We sell test gear to mobile network operators. Their crews want to measure 5G coverage at mast height and photograph the mast on the same flight. I want our own folding quadcopter for that, with a steadied camera at the nose and our measuring set on board. One person works it from a van, so it has to pack down and get fresh batteries by hand, without tools. We'd have 10,000 a year made under contract.

Payload is 2.7 kg in all, 0.93 kg of it at the nose. Aim for 7.8 kg flying with the camera and the set; 9 kg is the most at take-off. I need 0.6 h in the air at 7.8 kg, on an 850 W average and the 46.2 V our chargers suit. Any rotor may pull 44 N in a gust, and crews will land it on one side at three times its weight. Keep opposite motors within 1 m. The camera weighs 450 g, with a 68 x 64 x 62 mm body and a lens reaching 88 mm from the body's centre. It must look all round, from straight down to 20 degrees above the horizon, and stay 60 mm off the ground wherever it points. Gear on top bolts to four M3 threads, 88 x 86 mm apart, and gets 24 V at 4 A and data through a USB-C socket. It's outdoor kit: IP45, -20 to 50 °C.

Factory cost should stay under 2,500 euros without the camera and the measuring set. The maker is a plastics moulder with die-casting. They can't lay up composites, and their moulds take four side slides at most.

**Design reasoning**

## What the flight asks for

At 7.8 kg each rotor carries 7.8 x 9.81 / 4 = 19.1 N in a hover. The 44 N gust case is 2.3 times that. Two packs of 274 Wh give 548 Wh, and 548 / 850 = 0.64 h, so 0.6 h leaves almost no reserve. The flight controller lands it by itself before the packs are empty; at what charge has to be tested. Cameras, computers and radios take about 46 W of the 850 W.

Two cases size the structure:
- **Gust:** 44 N at a front rotor, 380 mm from the body wall, is 16.7 N m at that wall.
- **Landing:** 3 x 9 kg x 9.81 = 265 N on one skid.

## Layout choices

| Choice | Taken | Alternative | Why it loses |
|---|---|---|---|
| Rotor diameter | 533 mm | 400 mm | Hover power goes as 1/diameter: 804 x 533/400 + 46 = 1,117 W, or 0.49 h |
| Rotor position | under the arm | above it | Blades would sweep the space of the antennas on the arm tips |
| Arm heights | front 266 mm, rear 360 mm | one height | The front arms fold aft and the rear ones forward, so they would cross and collide |
| Arm lock | ramped sleeve, 70° and a 16 mm slide | threaded collar | The joint overlaps by 14 mm; a 1.5 mm thread needs over nine turns |
| Hinge pieces | die-cast, then cut only at fits and holes | milled from solid | Four arms' worth of long machining goes against the cost aim |

Front and rear rotor axes stand 601 mm apart on each side, which leaves about 70 mm between the discs. The 94 mm step between the arms comes from the front antenna posts, which pass under the open rear tubes as the front arms fold. A post stands 81 mm above its own tube's axis, and a rear tube reaches 10.9 mm below its axis, so about 2 mm remain.

## Arms that fold yet fly stiff

The tubes are bought carbon, 21.8 mm outside and 20 mm inside, since the maker can't lay up composites. The wires run inside. At the socket's mouth the lever is 280 mm: 44 x 280 x 10.9 / 3,232 = 42 MPa, low for carbon.

The hinge is a 6 mm steel pin in two lined bushes. Once the arm is open, a tongue of the fixed shoulder and the arm's root make one cone. The nylon sleeve pulls over it as its ramp turns against a screw head. The ramp's slope is 0.14, below the usual friction of nylon on steel, so it should stay where it is turned. It runs on by 20° to take up wear. Vibration could still loosen a sleeve and fold an arm in flight, so each needs a sprung catch that holds anywhere on those 20°; its shape and its spring have to be worked out.

Plastic walls should not carry arm moments. Each pair of shoulders is therefore screwed through the walls to an aluminium yoke across the body. I estimate 70 MPa in the yoke in the gust case, still to be tested.

## Rotors

Shaft power is at most 804 / 4 = 201 W each. At about 50 rev/s that is 201 / 314 = 0.64 N m, and a hover at 9 kg takes 0.64 x 9 / 7.8 = 0.74 N m. A stator with a 9 mm stack is rated at 0.7 N m and would miss that by 5%, so the stack is 10 mm high. Torque goes about as this height, which gives 0.7 x 10 / 9 = 0.78 N m rated and 1.5 x 10 / 9 = 1.67 N m at the peak. Torque follows thrust, so 44 N takes 0.64 x 2.3 = 1.47 N m. The extra millimetre adds 64 g over the four motors. There is no gearbox. Two 698 bearings carry an 8 mm shaft, and the speed controller lies on the motor's base, which takes its heat.

## Keeping the camera still

Four silicone balls of 2 N/mm each carry the nose load: √(8,000 / 0.93) / 2π = 14.8 Hz, well under the rotors' 50 Hz. Two pins catch the gimbal after 3 mm if the rubber lets go.

Each axis has a direct-drive motor of 0.2 N m. A 0.58 kg camera load 5 mm off balance needs 0.58 x 9.81 x 0.005 = 0.03 N m. The camera sits aside and aft of the crossing axes to balance roll and tilt.

## Landing on one side

The skids stand 401 mm apart. Across a strut the landing case puts 265 x sin 27.5° = 122 N, 285 mm from the socket's mouth: 122 x 285 x 10.9 / 3,232 = 117 MPa, and the part along it adds 4 MPa. This takes the load at the strut's foot; further forward, as for the skid below, it bends the strut less. The skid rests on pads at its ends, 140 mm beyond its joint with the strut. Its middle lies 75 mm behind the rotors' centre, where the weight balances, so the front pad takes 265 x 251 / 352 = 189 N: 189 x 140 x 8 / 1,331 = 159 MPa. The leg's socket passes about 265 x 0.14 = 37 N m into the plastic side wall, which has only a 3 mm aluminium plate behind it. The wall's stress has to be worked out, and the sockets tied across the body if it is too high. The legs plug in and lock with the same kind of sleeve as the arms. A loose one could drop a leg in flight, so these sleeves need the catch too.

## Rain outside, cooling inside

The processor and radio make 9 W. At the fan's free flow of 4 m³/h, air carries 1.3 W/K, so they warm it by about 7 K; the real flow will be lower. The air crosses the body in a closed duct through the heat sink and never meets the boards. Foam gaskets close the shells, and slit silicone grommets close the wire ways of the arms and the gimbal.

## Pieces and how they are made

| Pieces | Material | Process | What it asks of the shape |
|---|---|---|---|
| Centre frame, bottom shell | PA6-GF30 | injection moulding | The frame uses all four slides; its side walls have their draft inside, so flanges lie on flat faces |
| Top shell, nose and sensor covers, ducts | PC-ABS | injection moulding | Even walls, drafted bosses |
| Sleeves, skid tees, blades, latch | PA6-GF30 | injection moulding | Blade parting follows the twist |
| Antenna posts, radomes, lamp covers | PC | injection moulding | Thin walls for radio and light |
| Shoulders, roots, yokes, mounts, sockets, nose bracket | aluminium A380 | die casting | Draft; fits, threads and most screw holes are cut |
| Motor base and bell | aluminium 6061-T6 | turning | Two set-ups |
| Propeller hub | aluminium 7075-T6 | milling | Flat bar, two set-ups |
| Heat sink | aluminium 6063-T6 | extrusion | Constant section |
| Tray, damper and camera plates | aluminium 5052-H32 | stamping | Flat, no bends |
| Hinge pin, motor shaft | stainless steel 420 | cold heading, hardening, grinding | Round, with a head |
| Gaskets | foam | die cutting | Flat |

Cells, motor kits, gimbal motors, camera, sensors, bearings and tubes are bought.

## Wires and batteries

A hover draws 850 / 46.2 = 18.4 A. Each pack's leads are AWG14, each arm's AWG18. Arm wires pass behind the hinge pin, where folding takes up length, so they are cut with about 30 mm to spare. The packs slide in from behind between flared guides. Lugs stop a reversed pack, and one lever bars both. A 55 N spring drops it onto a ridge when open and when shut.

## Assembly and service

1. Build, wire and run each arm on the bench.
2. Fit sockets, cooler, boards, yokes and shoulders to the frame.
3. Pin the arms and plug them in; fit the sensors.
4. Close the top and nose, hang the gimbal mount, close the bottom.
5. Add legs, gimbal, propellers, tray, batteries and the battery lever.

The fan comes out through the side wall behind its louvre, once its plug is freed under the bottom shell. An arm comes off with one clip and one pin, after its plugs and grommet are freed inside the body.

## Check against the brief

The model that follows has no sleeve catches, no lighter pieces, no packs with more energy, no sealed box for the computer and no sealed cable plugs for the measuring set yet. All of them hold up its release.

| Target | Verdict |
|---|---|
| 7.8 kg flying | Missed: this is the budget, but the pieces and wire add up to an estimated 9.1 kg |
| 2.7 kg payload within 9 kg | Missed: the remaining 1.35 kg of payload brings it to about 10.4 kg |
| 0.6 h at 850 W | Missed: at 9.1 kg it draws about 1,060 W and flies 0.52 h; at 7.8 kg it would be 0.64 h to empty packs, and under 0.6 h if it lands with more than 7% left, so the packs need more energy for that reserve |
| 46.2 V | Met, 12 cells x 3.85 V |
| 44 N per rotor | To be tested; it takes 1.47 N m of the motor's peak of 1.67 |
| Landing on one side | To be tested; 121 MPa in the strut, 159 MPa in the skid, and the wall at the leg sockets not yet worked out |
| Motors within 1 m | Met, 897 mm |
| Camera range | Met in travel: tilt -120° to +30°, pan 320° each way, not endless. Missed in view: looking aft, the legs and the body stand in the picture, and looking sideways, level or up, the front rotors. The flight controller therefore turns the nose with the camera; whether the front rotors then stay out of the picture has to be tested |
| 60 mm off the ground | Met, 86 mm at the worst angle |
| Top threads, 24 V and USB-C | Met: four M3 inserts 88 x 86 mm apart; the socket and its 24 V supply are rated 4 A, and two data wires run to the flight board |
| Packing and batteries by hand | Met for the batteries: one lever and a straight pull. Not shown for folding: the front posts clear the rear tubes by only about 2 mm, which 0.3° of tilt at a front hinge uses up, so hinge play and casting tolerances have to be added up, and the posts shortened if they can touch; with the legs in, a front arm stops at 108° on the leg's sleeve instead of 112° |
| IP45, -20 to 50 °C | To be tested for the aircraft; missed by the measuring set, whose computer lies unsealed on the tray and needs a sealed box, its heat to be tested. The serial adapter is potted, as a bare one would lie open to the rain, and silicone caps close the interface module's two spare sockets. The cable sockets of modem and module need sealed plugs |
| Four slides, no lay-up | Met: the frame's mould has four, and the carbon tubes are bought |
| 2,500 euros | Not costed; the moulded frame and blades and the cast hinges serve it, but every piece has to be priced, and the maker's capacity confirmed, at 10,000 a year before release |

Mass is the first thing to work on, because it also costs flight time and, with the full payload, takes the hover torque past the motor's rating: 0.64 x 10.4 / 7.8 = 0.85 N m against 0.78. For that payload 1.4 kg, and what the catches, the computer's box and the landing reserve add, must come off the frame, the castings and, with denser cells, the packs; the shares have to be worked out, and may cost strength and money. The aircraft has no emergency stop of its own; a guarded key on the remote control stops the motors, and so does a stick command.

design.py (build123d, millimetres) builds the pieces and their assembly, and ends with product, the parts list, where each made piece names the folder of its shop programs. Its other words: bodies: what moves as one, the first standing still; joins: how the copies of a body hold; joints: a tree, each at 0 in the pose drawn; stops: copies that meet at the end of a range; springs: their two ends; order: each copy with the way it comes from, and how far; show: about six seconds of the product at work; carries: the load of its use; yearly: how many are made in a year; spec: the ratings, loads, sizes and flows of such a product; drives: what moves each axis; tools: tool points with their payload; balances: it walks, flies, swims or balances; harnesses: wires and cables with their ends, holds and runs, cut to length. Part 1 of 4:

FILE: design.py
"""Folding industrial quadcopter with underslung rotors, a gimbal camera and a 5G measuring package."""

import math
from functools import cache

from build123d import *


# Body. The nose points to -y.
HALF = 60  # half the frame's width
NOSE, FRONT, BULKHEAD, TAIL = -127, -105, 18, 148
BELLY, KEEL, DECK, RIM, TOP = 234, 247, 340, 388, 402
CORNER, FRONT_CORNER = 6, 1  # the front corners are the land of the nose cover
DECK_T = 2.5
FLOOR = DECK + DECK_T
WALL_TIP, WALL_ROOT = 3, 3.9  # the head's walls at the keel and at the deck
BAY_WALL, RIM_WALL = 3.35, 2.9
SHELL_T, COVER_T = 1.8, 1.5
SHELL_FILLET, FRAME_FILLET = 1, 1.8  # inside corners of the mouldings, about half a wall
GASKET_SHEET, GASKET_T, GASKET_W = 2, 1.4, 2.6  # foam as cut, as squeezed, and its width
THICK_SHEET, THICK_GAP, THICK_W = 3, 2, 3  # foam at the sensor windows, nose, ducts and battery sockets
HEAD_RIM = KEEL + GASKET_T
SPINE_HALF = 9
PILOT_D = 1.8  # for 2.2 thread-forming screws
CLINCH_HOLE = 4.2  # for M3 clinch nuts
TOP_SCREW_Y, TOP_SCREW_Z = (-92, 48, 132), 384
BOTTOM_SCREW_Y, BOTTOM_SCREW_Z = (-26,), 253
CORNER_SCREWS, CORNER_SEAT, CORNER_THREAD = [(x, -91) for x in (-53, 53)], 245, 5.5  # from below into the front arm yoke, clear of the arms
FRAME_GATE = (0, BULKHEAD + 10)
KEEL_SCREW_Y = (40, 85, 130)
KEEL_HALF, KEEL_T = 31, 2.5
ACCESSORY = [(x, y) for x in (-44, 44) for y in (-92, -6)]  # M3 accessory face
INSERT_HOLE = 7
FRONT_RIB_Y, LEG_RIB_Y = -88, -43  # the ribs end on the front arm yoke
VENT_HOLE = 5  # static port of the barometer, behind the tail's sensor cover
HATCH = (48, -19, 7)  # cable opening in the deck: half width, from y, to y
BUTTON, PORT = (32, 100), (-32, 100)
TOP_LAMP_Y, BOTTOM_LAMP_Y, LAMP_PITCH, LENS_D = 100, -22, 28, 16

# Sensors
BAR_L, BAR_W, BAR_T, BAR_FACE = 96, 16, 2, 9
BASELINE, BAR_PITCH, BAR_LEAD = 80, 48, 13
SIDE_BAR_Y, BAR_Z, BAR_BOSS = -22, 369, GASKET_T
EYE_BARREL, RANGER, LEAD_HOLE, GROMMET_HOLE = 9, (20, 9), 10, 12
TOP_BAR_Y, BOTTOM_BAR_Y = 125, -72
NOSE_BAR_Z, NOSE_EYE_X, PILOT_X, RANGER_X, NOSE_BAR_PITCH = 380, 48, -16, 16, 68
NOSE_SCREWS = [(x, 332) for x in (-32, 32)]
NOSE_CORNER = 11
NOSE_BOSS, SCREW_SEAT = 17, 3.2

# Cooling and boards
SINK_Y, SINK_L, SINK_H, SINK_BASE = -60, 76, 33, 3.5
SINK_HOLES = [(x, y) for x in (-33, 33) for y in (-28.5, 28.5)]
SINK_PEGS, SINK_PEG_D = [(33, 20), (-33, -20)], 3
FAN_SIZE, FAN_T, FAN_PITCH, FAN_DROP, FAN_THREAD = 25, 10, 20, 15.5, 6
DUCT, LOUVRE, LOUVRE_HOLES = 29, (49, 36, 2), [(-21, 0), (21, 0)]
LOUVRE_AT = HALF + GASKET_T - SINK_L / 2  # from the heat sink's end
PCB_T, BOARD_BOSS = 1.6, 3
BOARD_Z = FLOOR + BOARD_BOSS
POWER_SIZE, POWER_Y = (100, 100), -45
VISION_SIZE = (92, 70)
FLIGHT_SIZE, FLIGHT_Y = (76, 72), 78
FLIGHT_HOLES = [(x, y) for x in (-33, 33) for y in (-31, 31)]
LAMP_SIZE = (36, 18)
MODULE_T = 3
PROCESSOR, RADIO = ((38, 38), (0, -10)), ((44, 20), (0, 21))  # size, and place under the vision board
IMU_AT, IMU_SIZE, IMU_PAD = (24, 24), (24, 22, 14), 3
PROCESSOR_PAD, INERTIAL_PAD = (38, 58, 3, 4), (*IMU_SIZE[:2], IMU_PAD, 3)  # length, width, thickness, corner
MODULE_WINDOW = (24, SINK_Y - 31, SINK_Y + 33)

# Sockets: what goes on each, and its place on the board; on the power board, whether it is on the back
POWER_SOCKETS = {
    "J1": ("battery 1", -28, 24, False), "J2": ("battery 2", 28, 24, False),
    "J3": ("arm 1", -9, 24, False), "J4": ("arm 2", -41, 39, True), "J5": ("arm 3", 41, 39, True), "J6": ("arm 4", 9, 24, False),
    "J7": ("throttle 1", -9, 32, False), "J8": ("throttle 4", 9, 32, False), "J9": ("payload", 26, 40, True), "J10": ("vision", -18, 40, True), "J11": ("flight", 6, 40, True),
    "J12": ("gimbal", 10, -32, False), "J13": ("fan", 44, 12, False), "J14": ("camera 7", -18, -32, False), "J15": ("lamp", 0, 44, False),
    "J16": ("gauge 1", -42, 28, False), "J17": ("gauge 2", 42, 28, False)}
VISION_SOCKETS = {
    "J1": ("camera 1", 30, 10), "J2": ("camera 2", -30, 10), "J3": ("camera 3", 6, 19), "J4": ("camera 4", -8, 19), "J5": ("camera 5", 16, -22), "J6": ("camera 6", -16, -22),
    "J7": ("link 1", 40, 17), "J8": ("link 2", 26.5, 23), "J9": ("link 3", -26.5, 23), "J10": ("link 4", -40, 17), "J11": ("vision", 12, 29), "J12": ("serial", -14, 29)}
FLIGHT_SOCKETS = {
    "J1": ("throttle 2", 23, -11), "J2": ("throttle 3", -23, -11), "J3": ("satellite 2", 17, 0), "J4": ("satellite 3", -17, 0), "J5": ("flight", -2, -30), "J6": ("serial", -20, -30),
    "J7": ("inertial", 19, -30), "J8": ("lamp", -12, 30), "J9": ("button", 26, 21), "J10": ("port", -25.4, 21), "J11": ("latch", 12, 30)}
PINS = {  # {n} is the number of the arm or camera
    "battery": "GND VBAT", "gauge": "WAKE CANH CANL", "arm": "GND VBAT", "throttle": "PWM{n} TEL GND", "payload": "+24V GND", "port": "PORT_TX PORT_RX PORT_ID", "fan": "+12V GND",
    "vision": "+5V +5V +5V +5V GND GND GND GND VID- VID+ D7- D7+", "flight": "+5VF +5VF GND GND CANH CANL VSENSE WAKE LAMP TEL PWM1 PWM4 PORT_ON",
    "gimbal": "+12V +12V GND GND CANH CANL VID- VID+", "camera": "+5VC{n} D{n}- D{n}+ GND", "lamp": "+5VL LAMP GND", "serial": "TX LINK_TX GND LINK_RX RX",
    "inertial": "+5VF CS SCK MISO MOSI GND", "button": "WAKE GND", "latch": "+3V3 LATCH GND"}

# Batteries
PACK_X, PACK_Y, PACK_Z = 24, 22, 293.5  # seam, front face, middle
PACK_L, PACK_H, PACK_IN, PACK_OUT, PACK_T = 130, 86, 14, 48, 1.6
RAIL_H, RAIL_HALF = 3.2, 1.5
GUIDE_END, GUIDE_FLARE = TAIL - 6, (2, 10)  # each guide opens by 2 over its last 10
GAUGE_X, GAUGE = 16, (34, 8)  # level key and its four lamps
BLADE_PLUG, BLADE_Y, BLADE_GRIP = (12, 26), (-9.5, -4.5, 0, 4.5, 9.5), 8  # supply, wake, CAN high, CAN low, return
SOCKET_FLANGE, SOCKET_SEAT, SOCKET_BACK, SOCKET_HOLES = (19, 48, 2.3), 1.5, 4, [(0, -20), (0, 20)]
RAIL_X = [side * PACK_X + off * (RAIL_HALF + 1.2) for side in (1, -1) for off in (1, -1)]
LATCH_Y = PACK_Y + PACK_L + 0.2
DETENT_H, DETENT_FLANK, DETENT_R, DETENT_HALF = 0.5, 30, 10, 1.15  # ridge that the latch drops onto, shut and open
LUG_R, LUG_W, LUG_ARC, LUG_FOOT = 7.05, 4.6, (-60, -30), TAIL + 0.3 - LATCH_Y  # the latch's lug meets the ridge's rib at both ends of its quarter turn
MAGNET_AT, MAGNET_D, MAGNET_L = (5, -5), 3, 4  # in the lug; it is over the Hall switch only while the latch is shut
LATCH_SHOULDER, LATCH_SEAT, LATCH_LIFT = 12, 3, 0.8
LATCH_SPRING = dict(wire=1.3, outer=8.2, active_coils=3, free_length=11.2, fitted_length=LATCH_SHOULDER - LATCH_SEAT)  # 55 N

# Arms. In an arm's own frame X runs out along the tube, and it folds toward +Y.
SWEEP = 38
FRONT_ARM = dict(y=-63, z=266, reach=380, fold=112)
REAR_ARM = dict(y=108, z=360, reach=315, fold=120)
TUBE_D, TUBE_BORE, SOCKET_D = 21.8, 20, 22  # the tube is ground for a 0.1 glue line
FLANGE_T, FLANGE_SEAT, SPOT_D, LEAD_IN = 5, 4.6, 6, 0.5
PEG_D, PEG_H, PEG_HOLE, PEG_DEPTH = 4, 3, 4.1, 3.2  # two pegs on the frame locate each flange
SHOULDER_HOLES, SHOULDER_PEGS = [(-22, -6.5), (-22, 6.5), (22, -12), (22, 12)], [(-27, 0), (22, 0)]  # the first two screws are driven through the open fork
YOKE_HALF, YOKE_BACK, YOKE_T, YOKE_POST, YOKE_CHAMFER = 17.5, -31.2, 3.2, 6.4, 1.4
PIN_AT, PIN_D, BUSH_D, BUSH_L, BUSH_FLANGE = (33, 11), 6, 8, 8, 12
FORK_FROM, FORK_HALF, FORK_BACK, FORK_FLOOR, BOSS_HALF = 21, 10.5, -9, 3, 17.5
KNUCKLE_HALF, KNUCKLE_R = 9.4, 8
BARREL_D, BARREL_FROM, BARREL_TO = 28, 48, 100
CHEEK_TO, TONGUE_TO, FLAT_TO, TUBE_FROM = BARREL_FROM - 0.6, 62, 62.6, 65
CONE_R, CONE_END_R, TONGUE_FACE = 15.5, 14.4, -9.3  # tongue and root make one cone, which the sleeve draws together
BAYONET_X, BAYONET_SEAT, BAYONET_SPOT, RING_X = 73, 13.6, 5, 94.5
SLEEVE_L, SLEEVE_TRAVEL, SLEEVE_TURN, SLEEVE_WAIST = 50, 16, 70, 97
SLOT_ENTRY, SLOT_RAMP = 45, 0.14  # the ramp draws the sleeve tight, and runs on by 20 degrees to take up wear
GROMMET_X, GROMMET_T, BUNDLE_Y, COAX_Y = 10, 7, -3, 4

# Arm tip. The origin is where the tube's axis meets the rotor's.
CANT = 3
POD_R, POD_NOSE_R, POST_X, POD_TOP, POD_RIM, POD_T = 34, 14, 41, -12, -28, 1.8
CLAMP_FROM, TUBE_END, CLAMP_TO, CLAMP_R, EAR_T = -30, 4, 28, 13, 4
CLAMP_HOLES = [(x, y) for x in (-22, -3) for y in (-15.8, 15.8)]
CLAMP_THREAD, POST_THREAD = 7.5, 4.3  # blind, so that the pod's roof is tight
WELL_X, WELL, WELL_THROAT, POD_GROMMET_T = 16.5, (17, 15), 16, 5.5  # way of the wires from the tube into the pod
CLAMP_PEG_X, CLAMP_PEG_D = -12.5, 4  # sets the cant and keeps the mount from turning on the tube
MOTOR_HOLES = [(29 * math.cos(math.radians(a)), 29 * math.sin(math.radians(a))) for a in (60, 120, 240, 300)]
POST_HOLES = [(24, -20.5), (24, 20.5)]
ESC_HOLES, ESC_NOTCH, ESC_PAD = [(0, -26), (0, 26)], 4.5, 1
ESC_PAD_SHEET, ESC_SPACER_D, PHASE_SEAL_D = 1.2, 5, 1.8
PHASE_X, PHASE_D, PHASE_PITCH, ESC_SIGNAL_X, ESC_POWER_X, ESC_POWER_Y = -22, 13, 4.8, 13, 20.5, 3
POD_LEADS = {"plus": (ESC_POWER_X, ESC_POWER_Y, 2.3), "minus": (ESC_POWER_X, -ESC_POWER_Y, 2.3), "throttle": (ESC_SIGNAL_X + 2, 0, 1.7)}  # place and size
PHASES = [(PHASE_X, k * PHASE_PITCH) for k in (-1, 0, 1)]
FOOT_T, FRONT_POST_TOP, REAR_POST_TOP, RADOME_TOP = 2.5, 81, 31, 73
CLAMP_LEAD_D, RADOME_LEAD_X, RADOME_LEAD_D = 9, 5.5, 6
RADOME_SEAT, RADOME_PAD = 9, 0.8  # the radome stands on three pads, so that the scar of its gate hangs free
STRIP, STRIP_FEED = (10, 40, 1.2), 8  # link antenna

# Motor, measured down from the pod's rim
BASE_T, STATOR_SEAT, BASE_L, BASE_TUBE, BASE_BORE = 3.5, 7.5, 21.5, 24, 16
BEARING_BORE, BEARING_D, BEARING_W, INNER_RING = 8, 19, 6, 11.5  # 698
PRELOAD_H = 1  # the upper outer ring floats on a wave washer; the lower one is bonded, and takes the lift
STATOR_D, STACK, SLOTS, POLES = 60, 10, 24, 28
MAGNET_RING = (60.8, 64, 66, 5.5, 18.5)  # bore, back of the magnets, outside, from, to
BELL_D, BELL_SKIRT, BELL_FLOOR, BELL_WEB, BELL_FACE = 68, 14.5, 22.5, 24.5, 28.5
VENTS, VENT_D, VENT_R = 8, 11, 23
SPIGOT_D, SPIGOT_H, SHAFT_THREAD = 11, 2.5, 8.5  # the end screw clamps inner rings, spacers and bell against the shaft's head
SHAFT_D, BELL_SEAT, BELL_BORE, BEARING_SEAT = 7.99, 8.03, 8, 19.02  # g5, press fit in H7, G7

# Propeller
PROP_D, PROP_PITCH, PIVOT_R = 533, 254, 21.5
BLADE_FOLD, BLADE_SWING = 93, 220  # from parked to spread, and on to the hub
HUB_T, HUB_R, HUB_END_R, HUB_SCREW_R, HUB_POST_D = 3, 15, 10, 10, 7.9
EYE_D, EYE_BORE, EYE_T, WASHER_T, STRAP_T = 23, 8, 5, 1, 1.2
WAVE_GAP, GATE_LAND = 0.6, 0.4
HUB_POST_H = EYE_T + 2 * WASHER_T + WAVE_GAP
BLADE_L = PROP_D / 2 - PIVOT_R
# from the pivot, chord, leading edge, thickness, steepest angle
BLADE_ROWS = [(3, 20, 10, 4.6, 0), (17, 21, 10.5, 4.6, 0), (31, 35, 13, 4.5, 11), (47, 53, 17, 4.4, 18), (68, 55, 18, 4.2, 20), (102, 48, 17, 3.8, 22),
              (140, 39, 14.5, 3.2, 22), (178, 30, 12, 2.6, 22), (212, 22, 9.5, 2.1, 22), (233, 16, 6, 1.7, 22), (BLADE_L, 7, -2, 1.4, 22)]
STOW_ANGLE = 10  # on a folded arm the blades lie this far outside the tube
PARKED = (166, 267, -40, 69)  # the way each pair of folded blades points

# Legs. A leg's frame is laid out like an arm's. The strut plugs into its socket over a cross pin, and its sleeve hooks on a stud.
# The two legs are alike; the sockets are handed, with pin and stud toward the nose.
SPLAY, RAKE = 22, 17
LEG_AT = (-9, 296)  # y and z of the socket's flange
LEG_OFFSET, LEG_MID = 21, 28  # the axis passes LEG_OFFSET over LEG_AT at X = LEG_MID
LEG_FLANGE = [(-30.5, 0), (-29.9, 14, 4), (1, 22.5, 8), (19.4, 11, 5), (20, 0)]  # half its outline
LEG_HOLES, LEG_PEGS = [(-25.5, -10), (-25.5, 10), (0, -17), (0, 17)], [(-25.5, 0), (15, 7.5)]
LEG_PLATE_T = 3
LEG_HEAD, LEG_MOUTH, COLLAR_FROM = 14, 62, 62.6
STRUT_FROM, LEG_PIN_X, LEG_PIN_OFF, LEG_PIN_D, LEG_PIN_L, STUD_X = 24, 27, 2, 4, 26, 56
SKID_D, SKID_L, SKID_Z, PAD_L = 16, 396, 13, 52
PAD_BORE = SKID_D - 0.2
TEE_L, TEE_H, TEE_SEAT = 72, 58, 18
TEE_SCREWS, TEE_BOSS, TEE_FILLET = [(-24.5, 16), (15, 17)], 3, 1.2

# Gimbal
PAN_Y, PAN, TILT = -186, 48, -30
BRACKET_Z, BRACKET_T, BRACKET_NOSE = 294, 3, -41
GIMBAL_LEAD_Z, NOSE_LEAD_Z = BRACKET_Z, BRACKET_Z + 7
BRACKET_BACK = NOSE - 0.3
BRACKET_HOLES = [(x, z) for x in (-18, 18) for z in (267, 281)]
DAMPERS = [(x, y) for x in (-33, 33) for y in (-28, 28)]
DAMPER_GAP, DAMPER_NECK, DAMPER_BORE, DAMPER_BALL, DAMPER_WALL, PLATE_T = 14, 13, 10, 16.6, 1, 2  # 2 N/mm each: the gimbal bounces at 15 Hz, well under the rotors' 50
CATCHES, CATCH_HOLE, CATCH_L = [(-35, 0), (35, 0)], 11, 20  # two pins hang free in the bracket, and catch the gimbal after 3 mm
PLATE_Z = BRACKET_Z - BRACKET_T - DAMPER_GAP - PLATE_T
CONNECTOR_HOLES = [(22, 0), (0, 22), (-22, 0), (0, -22)]
PLATE_BORE, SOCKET_H, PLUG_H = 32, 9, 5
GIMBAL_D, GIMBAL_H = 40, 18
GIMBAL_HOLES = [(x, y) for x in (-8.5, 8.5) for y in (-8.5, 8.5)]
CAMERA_SIZE, LENS_END = (68, 64, 62), 88
CAMERA_AT = (8.5, 17.5)  # the body stands aside and aft, so that roll and tilt are balanced
CUP_H, CUP_FLOOR, YOKE_LEAD_D, GIMBAL_PILOT = 8, 2.5, 8, 12
CAMERA_PLATE = [(17, -14.5, 18), (28.5, 15.5, 4.5), (-11.5, 30, 5), (-21, 8, 18), (-21, -8, 18), (-8.5, -31, 4.5)]
CAMERA_PEGS, CAMERA_LEAD = [(0, 18), (0, -18)], 12
CAMERA_HOLES = [(24.5 * math.cos(math.radians(a)), 24.5 * math.sin(math.radians(a))) for a in (30, 110, 255)]
ROLL_YOKE = (CAMERA_SIZE[0] / 2 - CAMERA_AT[0] + CUP_FLOOR + GIMBAL_H, 66)  # reach, drop
PAN_YOKE = (ROLL_YOKE[1] + GIMBAL_H, 78)

# 5G package
SPACER_H, TRAY_T = 8, 2
TRAY_Z = TOP + SPACER_H + TRAY_T
TRAY_OUTLINE = [(x, y, 8) for x, y in ((-118, -118), (54, -118), (74, -80), (74, 88), (0, 88), (-40, 24), (-102, 24), (-102, -60), (-118, -80))]
MODEM_AT, MODEM_SIZE = (3, -64), (74, 104, 28)
MODEM_HOLES = [(x, y) for x in (-28, 28) for y in (-44, 44)]
COMPUTER_AT, COMPUTER_SIZE = (40, 44), (66, 88, 30)
COMPUTER_MOUTH = (60, 82, 7)  # the lid's lip
COMPUTER_HOLES = [(x, y) for x in (-24.5, 24.5) for y in (-29, 29)]  # 49 x 58 single-board pattern
INTERFACE_AT, INTERFACE_SIZE = (-73, -52), (48, 124, 12)
INTERFACE_HOLES = [(x, y) for x in (-16, 16) for y in (-54, 54)]
SPARE_SOCKETS, SPARE_SOCKET = [(14, -44), (14, -30)], (11, 7)  # places and size
REGULATOR_AT = (58, -50)
AERIAL_KNEE, AERIAL_L = 56, 149
# place on the modem, lean from upright, the way it leans
AERIALS = [((31, -36), 36, 180), ((4, -38), 47, 185), ((-24, -32), 31, 167), ((-31, -5), 29, 178)]

CUT = Mode.SUBTRACT


def sin(degrees):
    return math.sin(math.radians(degrees))


def cos(degrees):
    return math.cos(math.radians(degrees))


def level(z):
    return Plane.XY.offset(z)


def across(y):
    """The plane at y, drawn in x and z; it faces the nose."""
    return Plane.XZ.offset(-y)


def rounded(plane, width, height, radius, at=(0, 0)):
    with BuildSketch(plane) as sketch:
        with Locations(at):
            RectangleRounded(width, height, radius) if radius else Rectangle(width, height)
    return sketch.sketch


def slotted(plane, length, width, at=(0, 0), angle=0):
    with BuildSketch(plane) as sketch:
        with Locations(at):
            SlotOverall(length, width, rotation=angle)
    return sketch.sketch


def outline(plane, corners, radius=0):
    """A polygon; a third number at a corner is its own radius."""
    with BuildSketch(plane) as sketch:
        with BuildLine():
            Polyline(*[c[:2] for c in corners], close=True)
        make_face()
        for c in corners:
            if r := c[2] if len(c) > 2 else radius:
                fillet(sketch.vertices().sort_by_distance((c[0], c[1], 0))[0], r)
    return sketch.sketch


def teardrop(plane, large, small, length):
    """Two circles, at the origin and at x = length, with their tangents."""
    c = (large - small) / length
    s = math.sqrt(1 - c * c)
    with BuildSketch(plane) as sketch:
        with BuildLine():
            ThreePointArc((large * c, large * s), (-large, 0), (large * c, -large * s))
            Line((large * c, -large * s), (length + small * c, -small * s))
            ThreePointArc((length + small * c, -small * s), (length + small, 0), (length + small * c, small * s))
            Line((length + small * c, small * s), (large * c, large * s))
        make_face()
    return sketch.sketch


def cone(d, start, end, end_d=None):
    """A round solid from start to end; end_d gives it a taper."""
    along = Vector(end) - Vector(start)
    plane = Plane(Vector(start), z_dir=along)
    return Solid.make_cone(d / 2, end_d / 2, along.length, plane) if end_d else Solid.make_cylinder(d / 2, along.length, plane)


def rod(d, start, end, end_d=None, mode=Mode.ADD):
    add(cone(d, start, end, end_d), mode=mode)


def blind_hole(d, start, end):
    """A drilled hole, with the drill's point beyond its end."""
    rod(d, start, end, mode=CUT)
    rod(d, end, Vector(end) + (Vector(end) - Vector(start)).normalized() * 0.3 * d, 0.1, CUT)


def posts(d, spots, z0, z1, end_d=None, mode=Mode.ADD):
    add([cone(d, (x, y, z0), (x, y, z1), end_d) for x, y in spots], mode=mode)


def holes(d, spots, z0, z1, end_d=None):
    posts(d, spots, z0, z1, end_d, CUT)


def block(xs, ys, zs, mode=Mode.ADD):
    spans = [sorted(span) for span in (xs, ys, zs)]
    add(Solid.make_box(*(b - a for a, b in spans), Plane(tuple(a for a, _ in spans))), mode=mode)


def turned(profile, axis=Axis.Z, mode=Mode.ADD):
    """Revolves (radius, z) corners about Z, or (x, radius) corners about X."""
    revolve(outline(Plane.XZ, profile), axis, mode=mode)


def taper(*sections):
    """A solid with straight, drafted sides between its sections."""
    return Solid.make_loft([section.face().outer_wire() for section in sections], ruled=True)


def drafted(*sections, mode=Mode.ADD):
    add(taper(*sections), mode=mode)


def blended(radius, *sections):
    """A taper whose edges are rounded at every section but the first."""
    solid, planes = taper(*sections), [Plane(section.face()) for section in sections[1:]]
    return solid.fillet(radius, [edge for plane in planes for edge in edges_in(solid, plane)])


def edges_in(solid, plane):
    return solid.edges().filter_by(lambda edge: all(abs(plane.to_local_coords(edge @ t).Z) < 0.001 for t in (0, 0.5, 1)))


def inside_corners(solid):
    """The edges at which two faces meet in a sharp hollow."""
    faces = {}
    for face in solid.faces():
        for edge in face.edges():
            faces.setdefault(edge, []).append(face)
    kinks = {edge: pair[0].normal_at(edge @ 0.5) - pair[-1].normal_at(edge @ 0.5) for edge, pair in faces.items()}
    return [edge for edge, kink in kinks.items() if kink.length > 0.3 and solid.is_inside(edge @ 0.5 + kink.normalized() * 0.05)]


def plan(z, half, y0, y1, radius, x=0):
    return rounded(level(z), 2 * half, y1 - y0, radius, (x, (y0 + y1) / 2))


def body_corners(half, y0, y1, radius, front=FRONT_CORNER):
    return [(-half, y0, front), (half, y0, front), (half, y1, radius), (-half, y1, radius)]


def body_plan(z, *sizes):
    return outline(level(z), body_corners(*sizes))


def seat(at, up=(0, 0, 1), x=None):
    return Plane(Vector(at), x_dir=x, z_dir=up).location


def point(place, *xyz):
    return list((place * Pos(*xyz)).position)


def way(place, *xyz):
    return list((place * Pos(*xyz)).position - place.position)


OVER = Rot(180, 0, 0)
CENTRE = [(0, 0)]
SIDES = (1, -1)

# Arms 1 to 4: side in x, end in y, sizes. Rotors 2 and 4 turn anticlockwise.
ARMS = [(1, -1, FRONT_ARM), (1, 1, REAR_ARM), (-1, 1, REAR_ARM), (-1, -1, FRONT_ARM)]
ARM = [seat((side * HALF, arm["y"], arm["z"]), x=(side * cos(SWEEP), end * sin(SWEEP), 0)) for side, end, arm in ARMS]
HINGE = [place * OVER if side == end else place for place, (side, end, _) in zip(ARM, ARMS)]
TIP = [place * Pos(arm["reach"], 0, 0) * Rot(CANT * side * end, 0, 0) for place, (side, end, arm) in zip(ARM, ARMS)]
SHOULDER_WALL = Plane((0, 0, 0), x_dir=(-sin(SWEEP), cos(SWEEP), 0), z_dir=(cos(SWEEP), sin(SWEEP), 0))
LEG_WALL = Plane((LEG_MID - LEG_OFFSET * sin(SPLAY), -LEG_OFFSET * cos(SPLAY), 0), x_dir=(cos(SPLAY), -sin(SPLAY), 0), z_dir=(sin(SPLAY), cos(SPLAY), 0))
LEG_SEAT = [seat((side * HALF, *LEG_AT), (side, 0, 0), (0, sin(RAKE), -cos(RAKE))) for side in SIDES]
LEG = [place * LEG_WALL.location.inverse() for place in LEG_SEAT]
LEG_END = LEG_MID + (LEG_AT[1] - SKID_Z) / cos(SPLAY) / cos(RAKE)
TEE_LEAN = math.degrees(math.asin(cos(SPLAY) * sin(RAKE)))
LEG_TWIST = math.degrees(math.atan2(sin(SPLAY) * sin(RAKE), cos(RAKE)))  # from a socket's parting to the plane of strut and skid
IN_SOCKET = Rot(-LEG_TWIST, 0, 0)
STRUT = [LEG[0] * IN_SOCKET, LEG[1] * Rot(180 + LEG_TWIST, 0, 0)]
SHOULDER_SEAT = [place * SHOULDER_WALL.location for place in HINGE]
WALL_SCREWS = [point(place, t, z, 0) for places, spots in ((SHOULDER_SEAT, SHOULDER_HOLES), (LEG_SEAT, LEG_HOLES)) for place in places for t, z in spots]
WALL_PEGS = [point(place, t, z, 0) for place in SHOULDER_SEAT for t, z in SHOULDER_PEGS] + [point(place, t, side * z, 0) for place, side in zip(LEG_SEAT, SIDES) for t, z in LEG_PEGS]
WALL_BARS = [*(seat((side * (HALF + BAR_BOSS), SIDE_BAR_Y, BAR_Z), (side, 0, 0), (0, -1, 0)) for side in SIDES), seat((0, TAIL + BAR_BOSS, BAR_Z), (0, 1, 0), (1, 0, 0))]
BAR_HOLES = [(-BAR_PITCH / 2, 0), (BAR_PITCH / 2, 0)]
NOSE_BAR = seat((0, FRONT - BAR_BOSS, NOSE_BAR_Z), (0, -1, 0), (1, 0, 0))
NOSE_BAR_HOLES = [(-NOSE_BAR_PITCH / 2, 0), (NOSE_BAR_PITCH / 2, 0)]
LATCH = seat((0, LATCH_Y, PACK_Z), (0, 1, 0), (-1, 0, 0))
BAR_LEADS = [place * Pos(BAR_LEAD, 0, 0) for place in WALL_BARS] + [NOSE_BAR * Pos(x, 0, 0) for x in (PILOT_X, RANGER_X)]
LAMP_HOLES = [(-LAMP_PITCH / 2, 0), (LAMP_PITCH / 2, 0)]
CAMERA_SIDE = seat((-CAMERA_SIZE[0] / 2, -CAMERA_AT[1], 0), (1, 0, 0), (0, 1, 0))
VENT = WALL_BARS[2] * Pos(-BAR_LEAD, 0, -BAR_BOSS)
BATTERY_SOCKET = [seat((side * PACK_X, BULKHEAD - 0.45, PACK_Z), (0, DECK - HEAD_RIM, -0.9), (-side, 0, 0)) for side in SIDES]


def wall_at(z):
    """Thickness of the frame's side wall, which has its draft inside."""
    if z < DECK:
        return WALL_TIP + (WALL_ROOT - WALL_TIP) * (z - KEEL) / (DECK - KEEL)
    return BAY_WALL + (RIM_WALL - BAY_WALL) * (z - FLOOR) / (RIM - FLOOR)


@cache
def head_room():
    with BuildPart() as room:
        add(blended(FRAME_FILLET, *(plan(z, HALF - t, FRONT + t, BULKHEAD + 0.3 - t, CORNER - t) for z, t in ((KEEL, WALL_TIP), (DECK, WALL_ROOT)))))
    return room.part


@cache
def bay_room():
    with BuildPart() as room:
        add(blended(FRAME_FILLET, *(plan(z, HALF - t, FRONT + t, TAIL - t, CORNER - t) for z, t in ((RIM, RIM_WALL), (FLOOR, BAY_WALL)))))
        add(blended(FRAME_FILLET, plan(FLOOR + 2, SPINE_HALF - 1.9, BULKHEAD + 0.5, TAIL - 3.5, 2.9), plan(KEEL + DECK_T, SPINE_HALF - 2.8, BULKHEAD + 1.4, TAIL - 4.4, 2)))
    return room.part


def arc_band(z, arc, width):
    with BuildSketch(level(z)) as sketch:
        SlotArc(arc, width)
    return sketch.sketch


def detent_rib(reach):
    """A rib with a roof-shaped ridge, across the latch's axis."""
    eaves, foot = DETENT_H - DETENT_HALF * sin(DETENT_FLANK) / cos(DETENT_FLANK), TAIL - LATCH_Y
    section = [(0, DETENT_H), (-DETENT_HALF, eaves), (-DETENT_HALF - 0.07, foot), (DETENT_HALF + 0.07, foot), (DETENT_HALF, eaves)]
    return Solid.extrude(outline(across(-reach), section).face(), (0, 2 * reach, 0))


def battery_guides(root_z, tip_z, start):
    """Two ribs for each pack's rail, with a flared mouth."""
    spread, length = GUIDE_FLARE
    guides = []
    for x in RAIL_X:
        mouth = x + math.copysign(spread, x - math.copysign(PACK_X, x))
        guides.append(taper(*(outline(level(z), [(x - t, start - t), (x + t, start - t), (x + t, GUIDE_END - length), (mouth + t, GUIDE_END + t - 0.9), (mouth - t, GUIDE_END + t - 0.9), (x - t, GUIDE_END - length)])
                              for z, t in ((root_z, 0.9), (tip_z, 0.8)))))
    return guides


def socket_ribs():
    return [taper(*(plan(z, t, BULKHEAD - 4 - t, BULKHEAD - 2, 0, side * PACK_X) for z, t in ((PACK_Z - SOCKET_FLANGE[1] / 2, 2.2), (DECK, 2.9)))) for side in SIDES]


def gasket_room():
    """The step between the spine's keel and the head's rim."""
    return taper(plan(KEEL, 2 * HALF, 2 * FRONT, BULKHEAD - 0.7, 0), plan(HEAD_RIM, 2 * HALF, 2 * FRONT, BULKHEAD - 0.8, 0))


@cache
def make_centre_frame():
    vision = [(x, SINK_Y + y) for x, y in SINK_HOLES]
    flight = [(x, FLIGHT_Y + y) for x, y in FLIGHT_HOLES]
    keel = [(0, y) for y in KEEL_SCREW_Y]
    bars = [place * Pos(x, y, 0) for place in WALL_BARS for x, y in BAR_HOLES] + [NOSE_BAR * Pos(x, y, 0) for x, y in NOSE_BAR_HOLES]
    walls = [Plane((side * HALF, SINK_Y, DECK - FAN_DROP), x_dir=(0, side, 0), z_dir=(side, 0, 0)) for side in SIDES]
    shell_screws = [*((y, TOP_SCREW_Z) for y in TOP_SCREW_Y), *((y, BOTTOM_SCREW_Z) for y in BOTTOM_SCREW_Y)]
    yoke_top = FRONT_ARM["z"] + YOKE_HALF
    with BuildPart() as frame:
        extrude(body_plan(DECK, HALF, FRONT, TAIL, CORNER), RIM - DECK, dir=(0, 0, 1))  # electronics bay
        drafted(body_plan(HEAD_RIM, HALF, FRONT, BULKHEAD - 0.9, CORNER), body_plan(DECK, HALF, FRONT, BULKHEAD, CORNER))  # head
        drafted(plan(KEEL, SPINE_HALF - 0.9, BULKHEAD - 2, TAIL, 0), plan(DECK, SPINE_HALF, BULKHEAD - 2, TAIL, 0))  # spine between the batteries
        fillet([edge for edge in inside_corners(frame.part) if edge.center().Z > HEAD_RIM + 1], FRAME_FILLET)  # between deck, head and spine
        add([head_room(), bay_room(), gasket_room()], mode=CUT)
        # battery guides, ribs of the head's walls, and ribs for the battery sockets' screws
        add(battery_guides(DECK, DECK - 2.8, BULKHEAD))
        add([taper(*(plan(z, 2.6 + t, y - t, y + t, 0, side * (HALF - 5.1)) for z, t in ((yoke_top, 0.9), (DECK, 1.45)))) for side in SIDES for y in (FRONT_RIB_Y, LEG_RIB_Y)])
        add(socket_ribs())
        # bosses for sensors, nose cover, gimbal bracket, boards, keel plate and latch; pegs for the flanges and the heat sink
        add([cone(6.2, point(bar, 0, 0, -BAR_BOSS), bar.position, 6) for bar in bars]
            + [cone(5.2, (x, FRONT, z), (x, FRONT - NOSE_BOSS, z), 4.8) for x, z in NOSE_SCREWS]
            + [cone(9, (x, FRONT, z), (x, BRACKET_BACK, z), 8) for x, z in BRACKET_HOLES]
            + [cone(PEG_D, (x, y, z), (x + math.copysign(PEG_H, x), y, z), PEG_D - 0.3) for x, y, z in WALL_PEGS]
            + [cone(SINK_PEG_D, (x, SINK_Y + y, DECK), (x, SINK_Y + y, DECK - PEG_H), SINK_PEG_D - 0.6) for x, y in SINK_PEGS])
        posts(6, vision + flight, FLOOR, BOARD_Z, 5.8)
        posts(6.6, keel, KEEL + DECK_T, KEEL + 9, 6.3)
        add([cone(9.1, (0, TAIL, PACK_Z), (0, LATCH_Y, PACK_Z), 8.9), LATCH * detent_rib(DETENT_R)])
        # windows of the cooling ducts
        add([taper(rounded(wall, DUCT + 0.6, DUCT + 0.6, 3.1), rounded(wall.offset(-4.5), DUCT + 0.4, DUCT + 0.4, 3)) for wall in walls], mode=CUT)
        # screw and insert holes in the walls
        add([cone(2.5, (side * HALF, y, z), (side * (HALF - 3.2), y, z)) for side in SIDES for y, z in shell_screws]
            + [cone(3.4, (x, y, z), (x - math.copysign(WALL_ROOT, x), y, z)) for x, y, z in WALL_SCREWS]
            + [cone(PILOT_D, wall.from_local_coords((x, y, 0)), wall.from_local_coords((x, y, -WALL_ROOT))) for wall in walls for x, y in LOUVRE_HOLES]
            + [cone(PILOT_D, bar.position, point(bar, 0, 0, -5)) for bar in bars]
            + [cone(PILOT_D, (x, FRONT - NOSE_BOSS, z), (x, FRONT - NOSE_BOSS + 9, z)) for x, z in NOSE_SCREWS]
            + [cone(PILOT_D, (side * PACK_X, BULKHEAD, PACK_Z + z), (side * PACK_X, BULKHEAD - 7.5, PACK_Z + z)) for side in SIDES for _, z in SOCKET_HOLES]
            + [cone(4, (x, BRACKET_BACK, z), (x, BRACKET_BACK + INSERT_HOLE, z)) for x, z in BRACKET_HOLES]
            + [cone(3.8, (x, BRACKET_BACK + INSERT_HOLE, z), (x, FRONT, z), 3.3) for x, z in BRACKET_HOLES]
            + [cone(5, (0, LATCH_Y + 1, PACK_Z), (0, TAIL - 5, PACK_Z))], mode=CUT)
        # cable ways, static port, battery socket windows, the deck's hatch and module window
        add([cone(24, (side * HALF, arm["y"], arm["z"]), (side * (HALF - 3.5), arm["y"], arm["z"]), 23.8) for side, _, arm in ARMS]
            + [cone(LEAD_HOLE + 0.2, lead.position, point(lead, 0, 0, -5), LEAD_HOLE) for lead in BAR_LEADS]
            + [cone(GROMMET_HOLE + 0.2, (0, FRONT, GIMBAL_LEAD_Z), (0, FRONT + WALL_ROOT, GIMBAL_LEAD_Z), GROMMET_HOLE)]
            + [cone(VENT_HOLE + 0.2, VENT.position, point(VENT, 0, 0, -BAY_WALL), VENT_HOLE)]
            + [taper(*(rounded(across(y), BLADE_PLUG[0] + more, BLADE_PLUG[1] + more, 1, (side * PACK_X, PACK_Z)) for y, more in ((BULKHEAD, 0.6), (BULKHEAD - 7.5, 0.3)))) for side in SIDES]
            + [taper(plan(DECK, half, y0, y1, 4), plan(FLOOR, half + 0.1, y0 - 0.1, y1 + 0.1, 4.1)) for half, y0, y1 in (HATCH, MODULE_WINDOW)], mode=CUT)
        add([cone(d, (x, y, z), (x, y, z + 9)) for d, spots, z in ((2.8, vision, DECK), (PILOT_D, flight, DECK), (2.4, keel, KEEL)) for x, y in spots], mode=CUT)
    return frame.part


def yoke_span():
    """The room between the side walls, about an arm's height. The head and the bay have the same draft; a chamfer clears the fillet of the bay's floor."""
    rows = ((-2 * YOKE_HALF, 0), (YOKE_HALF - YOKE_CHAMFER, 0), (YOKE_HALF + YOKE_CHAMFER, 2 * YOKE_CHAMFER))
    return taper(*(plan(z, HALF - wall_at(FRONT_ARM["z"] + z) - 0.03 - inset, -60, 60, 0) for z, inset in rows))


def yoke_windows():
    return [taper(*(rounded(Plane.YZ.offset(side * x), 31 + more, 20 + more, 4, (1.5, 0)) for x, more in ((HALF - 8, 0), (HALF, 0.6)))) for side in SIDES]


@cache
def arm_yoke_casting():
    """It joins a left and a right shoulder through the frame's walls, and carries their bending moment across the body."""
    wall = HALF - wall_at(FRONT_ARM["z"])
    post, strap, web = wall - YOKE_POST, wall - YOKE_T, YOKE_BACK + YOKE_T
    (near, _), (far, _) = SHOULDER_HOLES[::2]
    half = [(HALF, YOKE_BACK, 1), (HALF, far + 4, 1), (post, far + 4, 1.5), (post, far - 3.6, 1.5), (strap, far - 5.5, 1), (strap, near + 7, 1), (post, near + 3.6, 2), (post, web, 2)]
    with BuildPart() as yoke:
        add(two_way(half + [(-x, y, r) for x, y, r in reversed(half)], YOKE_HALF, 1.2))
        add(yoke_span(), mode=Mode.INTERSECT)
        add(yoke_windows(), mode=CUT)
    return yoke.part


YOKE_CORNERS = [(x, y - FRONT_ARM["y"]) for x, y in CORNER_SCREWS]
YOKE_LEADS = [(x, REAR_ARM["z"] - BAR_Z + 2) for x in (-BAR_LEAD, BAR_LEAD)]


@cache
def make_arm_yoke():
    with BuildPart() as yoke:
        add(arm_yoke_casting())
        add([cone(3, (-HALF, t, z), (HALF, t, z)) for t, z in SHOULDER_HOLES], mode=CUT)
        add([cone(GROMMET_HOLE, (x, YOKE_BACK, z), (x, YOKE_BACK + YOKE_T, z)) for x, z in YOKE_LEADS], mode=CUT)  # way of the tail sensors' lead
        holes(2.5, YOKE_CORNERS, -YOKE_HALF, CORNER_THREAD - YOKE_HALF)
        holes(2.05, YOKE_CORNERS, -YOKE_HALF, CORNER_THREAD + 2 - YOKE_HALF)
    return yoke.part


def make_vent_membrane():
    return ring(0, 2 * VENT_HOLE, 0.3)


def sensor_windows(plane):
    """Openings for a sensor bar's two cameras and ranger in a wall whose outside is the plane."""
    for x in (-BASELINE / 2, BASELINE / 2):
        rod(12.4, plane.from_local_coords((x, 0, 0)), plane.from_local_coords((x, 0, -2)), 9.6, CUT)
    drafted(slotted(plane, 23, 12), slotted(plane.offset(-2), 20.6, 9.6), mode=CUT)


def shell_fittings(face, inward, bar_y, lamp_y):
    """Bosses and windows for the sensor bar and the lamp in the top or bottom shell."""
    spots = [(x, bar_y) for x, _ in BAR_HOLES] + [(x, lamp_y) for x, _ in LAMP_HOLES]
    foot = face + inward * (BAR_FACE - BAR_T)
    posts(4.8, spots, foot, face + inward, 5.1)
    holes(PILOT_D, spots, foot, face + inward * 1.4)
    sensor_windows(Plane((0, bar_y, face), x_dir=(1, 0, 0), z_dir=(0, 0, -inward)))
    holes(LENS_D + 0.3, [(0, lamp_y)], face, face + 2 * inward, LENS_D + 0.2)


def shell_tabs(ys, screw_z, root_z, skin):
    """Tabs that reach inside the frame's wall and take its screws."""
    tip_z = screw_z + math.copysign(3.5, screw_z - root_z)
    face = HALF - wall_at(screw_z) - 0.1
    with BuildPart() as tabs:
        add([taper(plan(tip_z, 2.55, y - 2.2, y + 2.2, 0.8, side * (face - 2.6)), plan(root_z, 2.75, y - 2.4, y + 2.4, 1, side * (face - 2.6))) for side in SIDES for y in ys])
        add([cone(PILOT_D, (side * (face + 1), y, screw_z), (side * (face - 6), y, screw_z)) for side in SIDES for y in ys], mode=CUT)
        add(skin, mode=Mode.INTERSECT)
    return tabs.part


def top_rows(wall):
    """Height, half width, front, back and rear corner of the crown's sections."""
    foot = RIM + GASKET_T
    rows = [(foot, 0, 0), (foot + 3 - 0.3 * wall, 0.2, 0.06), (TOP - 3.5 - 0.6 * wall, 3.4, 0.18), (TOP - wall, 10, 0.25)]
    return [(z, HALF - side - wall, FRONT + front + wall, TAIL - side - wall, CORNER + side / 2 - wall) for z, side, front in rows]


@cache
def top_form(wall=0.0, skirt=0):
    """The top shell's crown; its front end stands square against the nose."""
    sections = [body_plan(*row) for row in top_rows(wall)]
    with BuildPart() as form:
        drafted(*sections)
        if skirt:
            extrude(sections[0], skirt, dir=(0, 0, -1))
    return form.part


@cache
def top_room():
    front = Plane((0, FRONT + SHELL_T, RIM + GASKET_T), z_dir=(0, cos(1.2), -sin(1.2)))
    with BuildPart() as room:
        add(blended(3 * SHELL_FILLET, *(plan(z, half, -back, back, r) for z, half, _, back, r in top_rows(SHELL_T))))
        split(bisect_by=front)
        fillet(edges_in(room.part, front).sort_by(Axis.Z)[1:], SHELL_FILLET)
    return room.part


@cache
def make_top_shell():
    with BuildPart() as shell:
        add(top_form())
        add(top_room(), mode=CUT)
        add(shell_tabs(TOP_SCREW_Y, TOP_SCREW_Z, TOP, top_form(SHELL_T / 2, 12)))
        shell_fittings(TOP, -1, TOP_BAR_Y, TOP_LAMP_Y)
        posts(7.7, ACCESSORY, TOP - INSERT_HOLE - 1.4, TOP - 1, 8)
        holes(4, ACCESSORY, TOP - INSERT_HOLE, TOP)  # blind, for M3 inserts
        holes(12.3, [BUTTON], TOP, TOP - 2, 12.2)
        holes(16.3, [PORT], TOP, TOP - 2, 16.2)
    return shell.part


def square_corners(half, y0, y1, radius, inset=0):
    return [(x, y, max(radius - inset, 1)) for x, y in ((inset - half, y0 + inset), (half - inset, y0 + inset), (half - inset, y1 - inset), (inset - half, y1 - inset))]


def band(width, height, radius, thickness):
    """A frame round an opening of these sizes."""
    sizes = (width / 2 + THICK_W, -height / 2 - THICK_W, height / 2 + THICK_W, radius + THICK_W)
    return square_corners(*sizes), thickness, [square_corners(*sizes, THICK_W)], []


def rim_band(end):
    return body_corners(HALF, FRONT, end, CORNER), GASKET_SHEET, [body_corners(HALF - GASKET_W, FRONT + GASKET_W, end - GASKET_W, CORNER - GASKET_W)], []


def nose_arch(inset):
    return [(HALF - inset, KEEL + NOSE_CORNER, 1), (HALF - inset, TOP - inset, NOSE_CORNER - inset), (inset - HALF, TOP - inset, NOSE_CORNER - inset), (inset - HALF, KEEL + NOSE_CORNER, 1)]


# Gaskets: outline, thickness, windows, round holes (diameter, x)
TOP_GASKET, BOTTOM_GASKET = rim_band(TAIL), rim_band(BULKHEAD - 0.9)
NOSE_GASKET = (nose_arch(0) + nose_arch(THICK_W + 0.5)[::-1], THICK_SHEET, [], [])  # open below, where the nose drains
BATTERY_GASKET = band(BLADE_PLUG[0] + 1, BLADE_PLUG[1] + 1, 1, THICK_SHEET)
DUCT_GASKET, LOUVRE_GASKET = band(FAN_SIZE, FAN_SIZE, 2, THICK_SHEET), band(DUCT + 0.6, DUCT + 0.6, 3, GASKET_SHEET)
FAN_SLIT = [(-FAN_SIZE / 2 - THICK_W, 0.8), (-FAN_SIZE / 2, 0.8)]  # the foam is squeezed shut on the fan's lead
FAN_GASKET = (DUCT_GASKET[0] + FAN_SLIT + DUCT_GASKET[2][0][::-1] + [(x, -y) for x, y in reversed(FAN_SLIT)], THICK_SHEET, [], [])
SENSOR_GASKET = (square_corners(7.8, -7.8, 7.8, 3), GASKET_SHEET, [], [(LEAD_HOLE - 0.5, 0)])
WINDOW_GASKET = (square_corners(BAR_L / 2, -BAR_W / 2, BAR_W / 2, 4), THICK_SHEET, [square_corners(RANGER[0] / 2, -RANGER[1] / 2, RANGER[1] / 2, 4.2)],
                 [(d, side * pitch / 2) for side in SIDES for d, pitch in ((EYE_BARREL - 0.3, BASELINE), (5.4, BAR_PITCH))])


def gasket(corners, thickness, windows, round_holes):
    with BuildPart() as sheet:
        extrude(outline(Plane.XY, corners), thickness)
        for window in windows:
            extrude(outline(Plane.XY, window), thickness, mode=CUT)
        for d, x in round_holes:
            holes(d, [(x, 0)], 0, thickness)
    return sheet.part


def make_top_gasket():
    return gasket(*TOP_GASKET)


def make_bottom_gasket():
    return gasket(*BOTTOM_GASKET)


def make_nose_gasket():
    return gasket(*NOSE_GASKET)


def make_battery_gasket():
    return gasket(*BATTERY_GASKET)


def make_duct_gasket():
    return gasket(*DUCT_GASKET)


def make_fan_gasket():
    return gasket(*FAN_GASKET)


def make_louvre_gasket():
    return gasket(*LOUVRE_GASKET)


def make_sensor_gasket():
    return gasket(*SENSOR_GASKET)


def make_window_gasket():
    return gasket(*WINDOW_GASKET)


def make_gimbal_grommet():  # slit, so that it goes round the finished lead
    r = GROMMET_HOLE / 2
    with BuildPart() as grommet:
        turned([(1.5, -3), (r - 0.3, -3), (r + 0.7, 0), (r - 0.3, 3), (1.5, 3)])
        block((-0.3, 0.3), (0, r + 1), (-3, 3), CUT)
    return grommet.part


def bottom_rows(wall):
    rows = [(KEEL, 0), (KEEL - 4 + 0.3 * wall, 0.3), (BELLY + wall, 7)]
    return [(z, HALF - inset - wall, FRONT + 1.8 * inset + wall, BULKHEAD - 0.9 - 2 * inset - wall, CORNER + inset / 2 - wall) for z, inset in rows]


@cache
def bottom_form(wall=0.0, skirt=0):
    sections = [body_plan(*row) for row in bottom_rows(wall)]
    with BuildPart() as form:
        drafted(*sections)
        if skirt:
            extrude(sections[0], skirt, dir=(0, 0, 1))
    return form.part


@cache
def bottom_room():
    return blended(SHELL_FILLET, *(body_plan(*row, 2 * SHELL_FILLET) for row in bottom_rows(SHELL_T)))


@cache
def make_bottom_shell():
    under = KEEL - KEEL_T
    with BuildPart() as shell:
        drafted(plan(under, KEEL_HALF - 0.1, 0, TAIL - 0.1, 7.9), plan(KEEL, KEEL_HALF, 0, TAIL, 8))  # keel plate under the batteries
        add([taper(plan(under - 4, 0.8, 0, TAIL - 9, 0.5, side * PACK_X), plan(under, 1, 0, TAIL - 4, 0.7, side * PACK_X)) for side in SIDES])
        add([taper(plan(under - 3.5, PACK_X, y + dy - 0.8, y + dy + 0.8, 0), plan(under, PACK_X, y + dy - 1, y + dy + 1, 0)) for y in KEEL_SCREW_Y for dy in (-6, 6)])
        add(bottom_form())
        fillet([edge for edge in inside_corners(shell.part) if abs(edge.center().Z - under) < 0.01], SHELL_FILLET)
        add(battery_guides(KEEL, KEEL + 2.8, BULKHEAD + 2))
        holes(3.2, [(0, y) for y in KEEL_SCREW_Y], under, KEEL)
        add(bottom_room(), mode=CUT)
        add(shell_tabs(BOTTOM_SCREW_Y, BOTTOM_SCREW_Z, BELLY, bottom_form(SHELL_T / 2, 12)))
        add([cone(8.4, (x, y, BELLY), (x, y, KEEL), 8) & bottom_form(SHELL_T / 2) for x, y in CORNER_SCREWS])
        posts(6, CORNER_SCREWS, KEEL, FRONT_ARM["z"] - YOKE_HALF, 5.9)
        holes(5.4, CORNER_SCREWS, BELLY, CORNER_SEAT, 5)
        holes(2.8, CORNER_SCREWS, CORNER_SEAT, FRONT_ARM["z"])
        holes(8, [FRAME_GATE], KEEL, KEEL - 0.6)  # room for the scar of the frame's gate
        shell_fittings(BELLY, 1, BOTTOM_BAR_Y, BOTTOM_LAMP_Y)
    return shell.part

@cache
def nose_form(wall=0.0):
    # y, half width, bottom, top, corner
    rows = [(FRONT - THICK_GAP, HALF, KEEL, TOP, NOSE_CORNER), (FRONT - 7 + 0.4 * wall, HALF - 0.4, KEEL + 0.4, TOP - 0.4, NOSE_CORNER), (NOSE + wall, 40 + 0.6 * wall, KEEL + 14, TOP - 4, 8)]
    sections = [rounded(across(y), 2 * (half - wall), z1 - z0 - 2 * wall, r - wall, (0, (z0 + z1) / 2)) for y, half, z0, z1, r in rows]
    with BuildPart() as form:
        add(blended(SHELL_FILLET, *sections) if wall else taper(*sections))
        for side in SIDES:  # pods of the corner cameras
            pod = cone(19 - 2 * wall, (side * NOSE_EYE_X, FRONT - 3, NOSE_BAR_Z), (side * NOSE_EYE_X, NOSE + 1 + wall, NOSE_BAR_Z), 17 - 2 * wall)
            add(pod.fillet(SHELL_FILLET, pod.edges().sort_by(Axis.Y)[:1]) if wall else pod)
    return form.part


@cache
def make_nose_cover():
    with BuildPart() as cover:
        add(nose_form())
        rod(23, (PILOT_X, NOSE, NOSE_BAR_Z), (PILOT_X, NOSE - 1.2, NOSE_BAR_Z), 21)  # bezel of the pilot camera
        add(nose_form(SHELL_T), mode=CUT)
        rod(18, (PILOT_X, NOSE - 1.2, NOSE_BAR_Z), (PILOT_X, NOSE + 2, NOSE_BAR_Z), 14.6, CUT)
        for side in SIDES:
            rod(12.6, (side * NOSE_EYE_X, NOSE + 1, NOSE_BAR_Z), (side * NOSE_EYE_X, NOSE + 3, NOSE_BAR_Z), 10.6, CUT)
        drafted(slotted(across(NOSE), 23, 12, (RANGER_X, NOSE_BAR_Z), 90), slotted(across(NOSE + 2), 20.6, 9.6, (RANGER_X, NOSE_BAR_Z), 90), mode=CUT)
        for x, z in NOSE_SCREWS:
            rod(8.2, (x, NOSE + 1, z), (x, FRONT - NOSE_BOSS, z), 7.9)
            rod(5.2, (x, NOSE, z), (x, NOSE + SCREW_SEAT, z), 5, CUT)
            rod(2.5, (x, NOSE, z), (x, FRONT - NOSE_BOSS, z), mode=CUT)
        for x, z in BRACKET_HOLES:
            rod(8.8, (x, NOSE, z), (x, NOSE + 2, z), 8.7, CUT)
        rod(GROMMET_HOLE + 0.2, (0, NOSE, NOSE_LEAD_Z), (0, NOSE + 2, NOSE_LEAD_Z), GROMMET_HOLE + 0.1, CUT)  # passes the gimbal lead's plug
    return cover.part


@cache
def sensor_cover_form(wall=0.0):
    with BuildPart() as form:
        drafted(*(rounded(level(z), length - 2 * wall, width - 2 * wall, r - wall) for z, length, width, r in
                  ((-BAR_BOSS + 0.1, 108, 32, 8), (5 - 0.4 * wall, 106, 28, 7), (BAR_FACE - wall, 100 + wall, 19 + wall, 6))))
    return form.part


@cache
def make_sensor_cover():
    with BuildPart() as cover:
        add(sensor_cover_form())
        add(sensor_cover_form(COVER_T), mode=CUT)
        posts(7.8, BAR_HOLES, BAR_T, BAR_FACE - 1, 8.2)
        holes(5, BAR_HOLES, BAR_T + SCREW_SEAT, BAR_FACE, 5.3)
        holes(2.5, BAR_HOLES, BAR_T, BAR_FACE)
        sensor_windows(level(BAR_FACE))
    return cover.part


def make_beacon_lens():
    r = LENS_D / 2
    with BuildPart() as lens:
        turned([(r - 1.2, -SHELL_T - 1.2), (r + 2.6, -SHELL_T - 1.2), (r + 2.5, -SHELL_T), (r, -SHELL_T), (r - 0.2, 2.6, 2.4), (0, 3), (0, 1.7), (r - 1.4, 1.4, 1.2)])
    return lens.part


def camera_eye(x, d, top):
    """A lens barrel with its glass set back behind a hood."""
    posts(d, [(x, 0)], BAR_T, top)
    holes(d - 4, [(x, 0)], top - 1, top, d - 1.6)


def make_sensor_bar():
    shoulder = BAR_FACE - SHELL_T - THICK_GAP - BAR_T
    with BuildPart() as bar:
        extrude(rounded(Plane.XY, BAR_L, BAR_W, 4), BAR_T)
        for x in (-BASELINE / 2, BASELINE / 2):
            extrude(rounded(level(BAR_T), 14, 14, 3, (x, 0)), shoulder)
            camera_eye(x, EYE_BARREL, BAR_FACE)
        extrude(rounded(level(BAR_T), 25, 14, 3), shoulder)
        extrude(slotted(level(BAR_T), *RANGER), BAR_FACE - BAR_T - 0.4)
        holes(6, [(-5.5, 0), (5.5, 0)], BAR_FACE - 0.9, BAR_FACE)
        holes(2.5, BAR_HOLES, 0, BAR_T)
    return bar.part


def make_nose_sensor_bar():
    face = FRONT - BAR_BOSS - NOSE
    with BuildPart() as bar:
        extrude(rounded(Plane.XY, 2 * NOSE_EYE_X + 14, 22, 6), BAR_T)
        for x in (-NOSE_EYE_X, NOSE_EYE_X):
            extrude(rounded(level(BAR_T), 12, 12, 2, (x, 0)), 4)
            camera_eye(x, 10, face - 1.5)
        extrude(slotted(level(BAR_T), 20, 9, (RANGER_X, 0), 90), face - BAR_T - 0.4)
        holes(6, [(RANGER_X, -5.5), (RANGER_X, 5.5)], face - 0.9, face)
        holes(2.5, NOSE_BAR_HOLES, 0, BAR_T)
        holes(10, [(PILOT_X, 0)], 0, BAR_T)
    return bar.part


def make_pilot_camera():
    with BuildPart() as camera:
        extrude(rounded(Plane.XY, 19, 19, 2), 10)
        camera_eye(0, 14, FRONT - BAR_BOSS - BAR_T - NOSE + 0.5)
    return camera.part


def sink_section():
    """The extrusion's corners (y, z) below the deck: a closed box between a wide base and two feet."""
    wing, leg, root, box = 32, 25, -SINK_BASE, DUCT / 2
    floor = -FAN_DROP - box
    half = [(leg - 2, floor), (leg - 2, -SINK_H), (wing, -SINK_H), (wing, SINK_BASE - SINK_H), (leg, SINK_BASE - SINK_H), (leg, floor + 2), (box, floor + 2), (box, root), (wing, root), (wing, 0)]
    return half + [(-y, z) for y, z in reversed(half)]


def sink_channels():
    """Four air channels; the outer two pass under the fan's screws."""
    floor = -FAN_DROP - FAN_SIZE / 2
    return [[(side * y0, floor), (side * y1, floor), (side * y1, top), (side * y0, top)] for side in SIDES for y0, y1, top in ((0.6, 6, -SINK_BASE), (7.2, FAN_SIZE / 2, -8.1))]


FAN_SCREWS = [(y, FAN_PITCH / 2 - FAN_DROP) for y in (-FAN_PITCH / 2, FAN_PITCH / 2)]


def make_heat_sink():
    with BuildPart() as sink:
        extrude(outline(Plane.YZ, sink_section()), SINK_L / 2, both=True)
        for channel in sink_channels():
            extrude(outline(Plane.YZ, channel), SINK_L / 2, both=True, mode=CUT)
        holes(2.5, SINK_HOLES, -SINK_H, 0)
        holes(SINK_PEG_D + 0.2, SINK_PEGS, -SINK_BASE, 0)
        for y, z in FAN_SCREWS:
            rod(2.5, (-SINK_L / 2, y, z), (FAN_THREAD - SINK_L / 2, y, z), mode=CUT)
            rod(2.05, (-SINK_L / 2, y, z), (FAN_THREAD + 2 - SINK_L / 2, y, z), mode=CUT)
    return sink.part


def duct_bore():
    return taper(*(rounded(level(z), FAN_SIZE + more, FAN_SIZE + more, 2) for z, more in ((THICK_GAP, 0.7), (LOUVRE_AT, 0.3))))
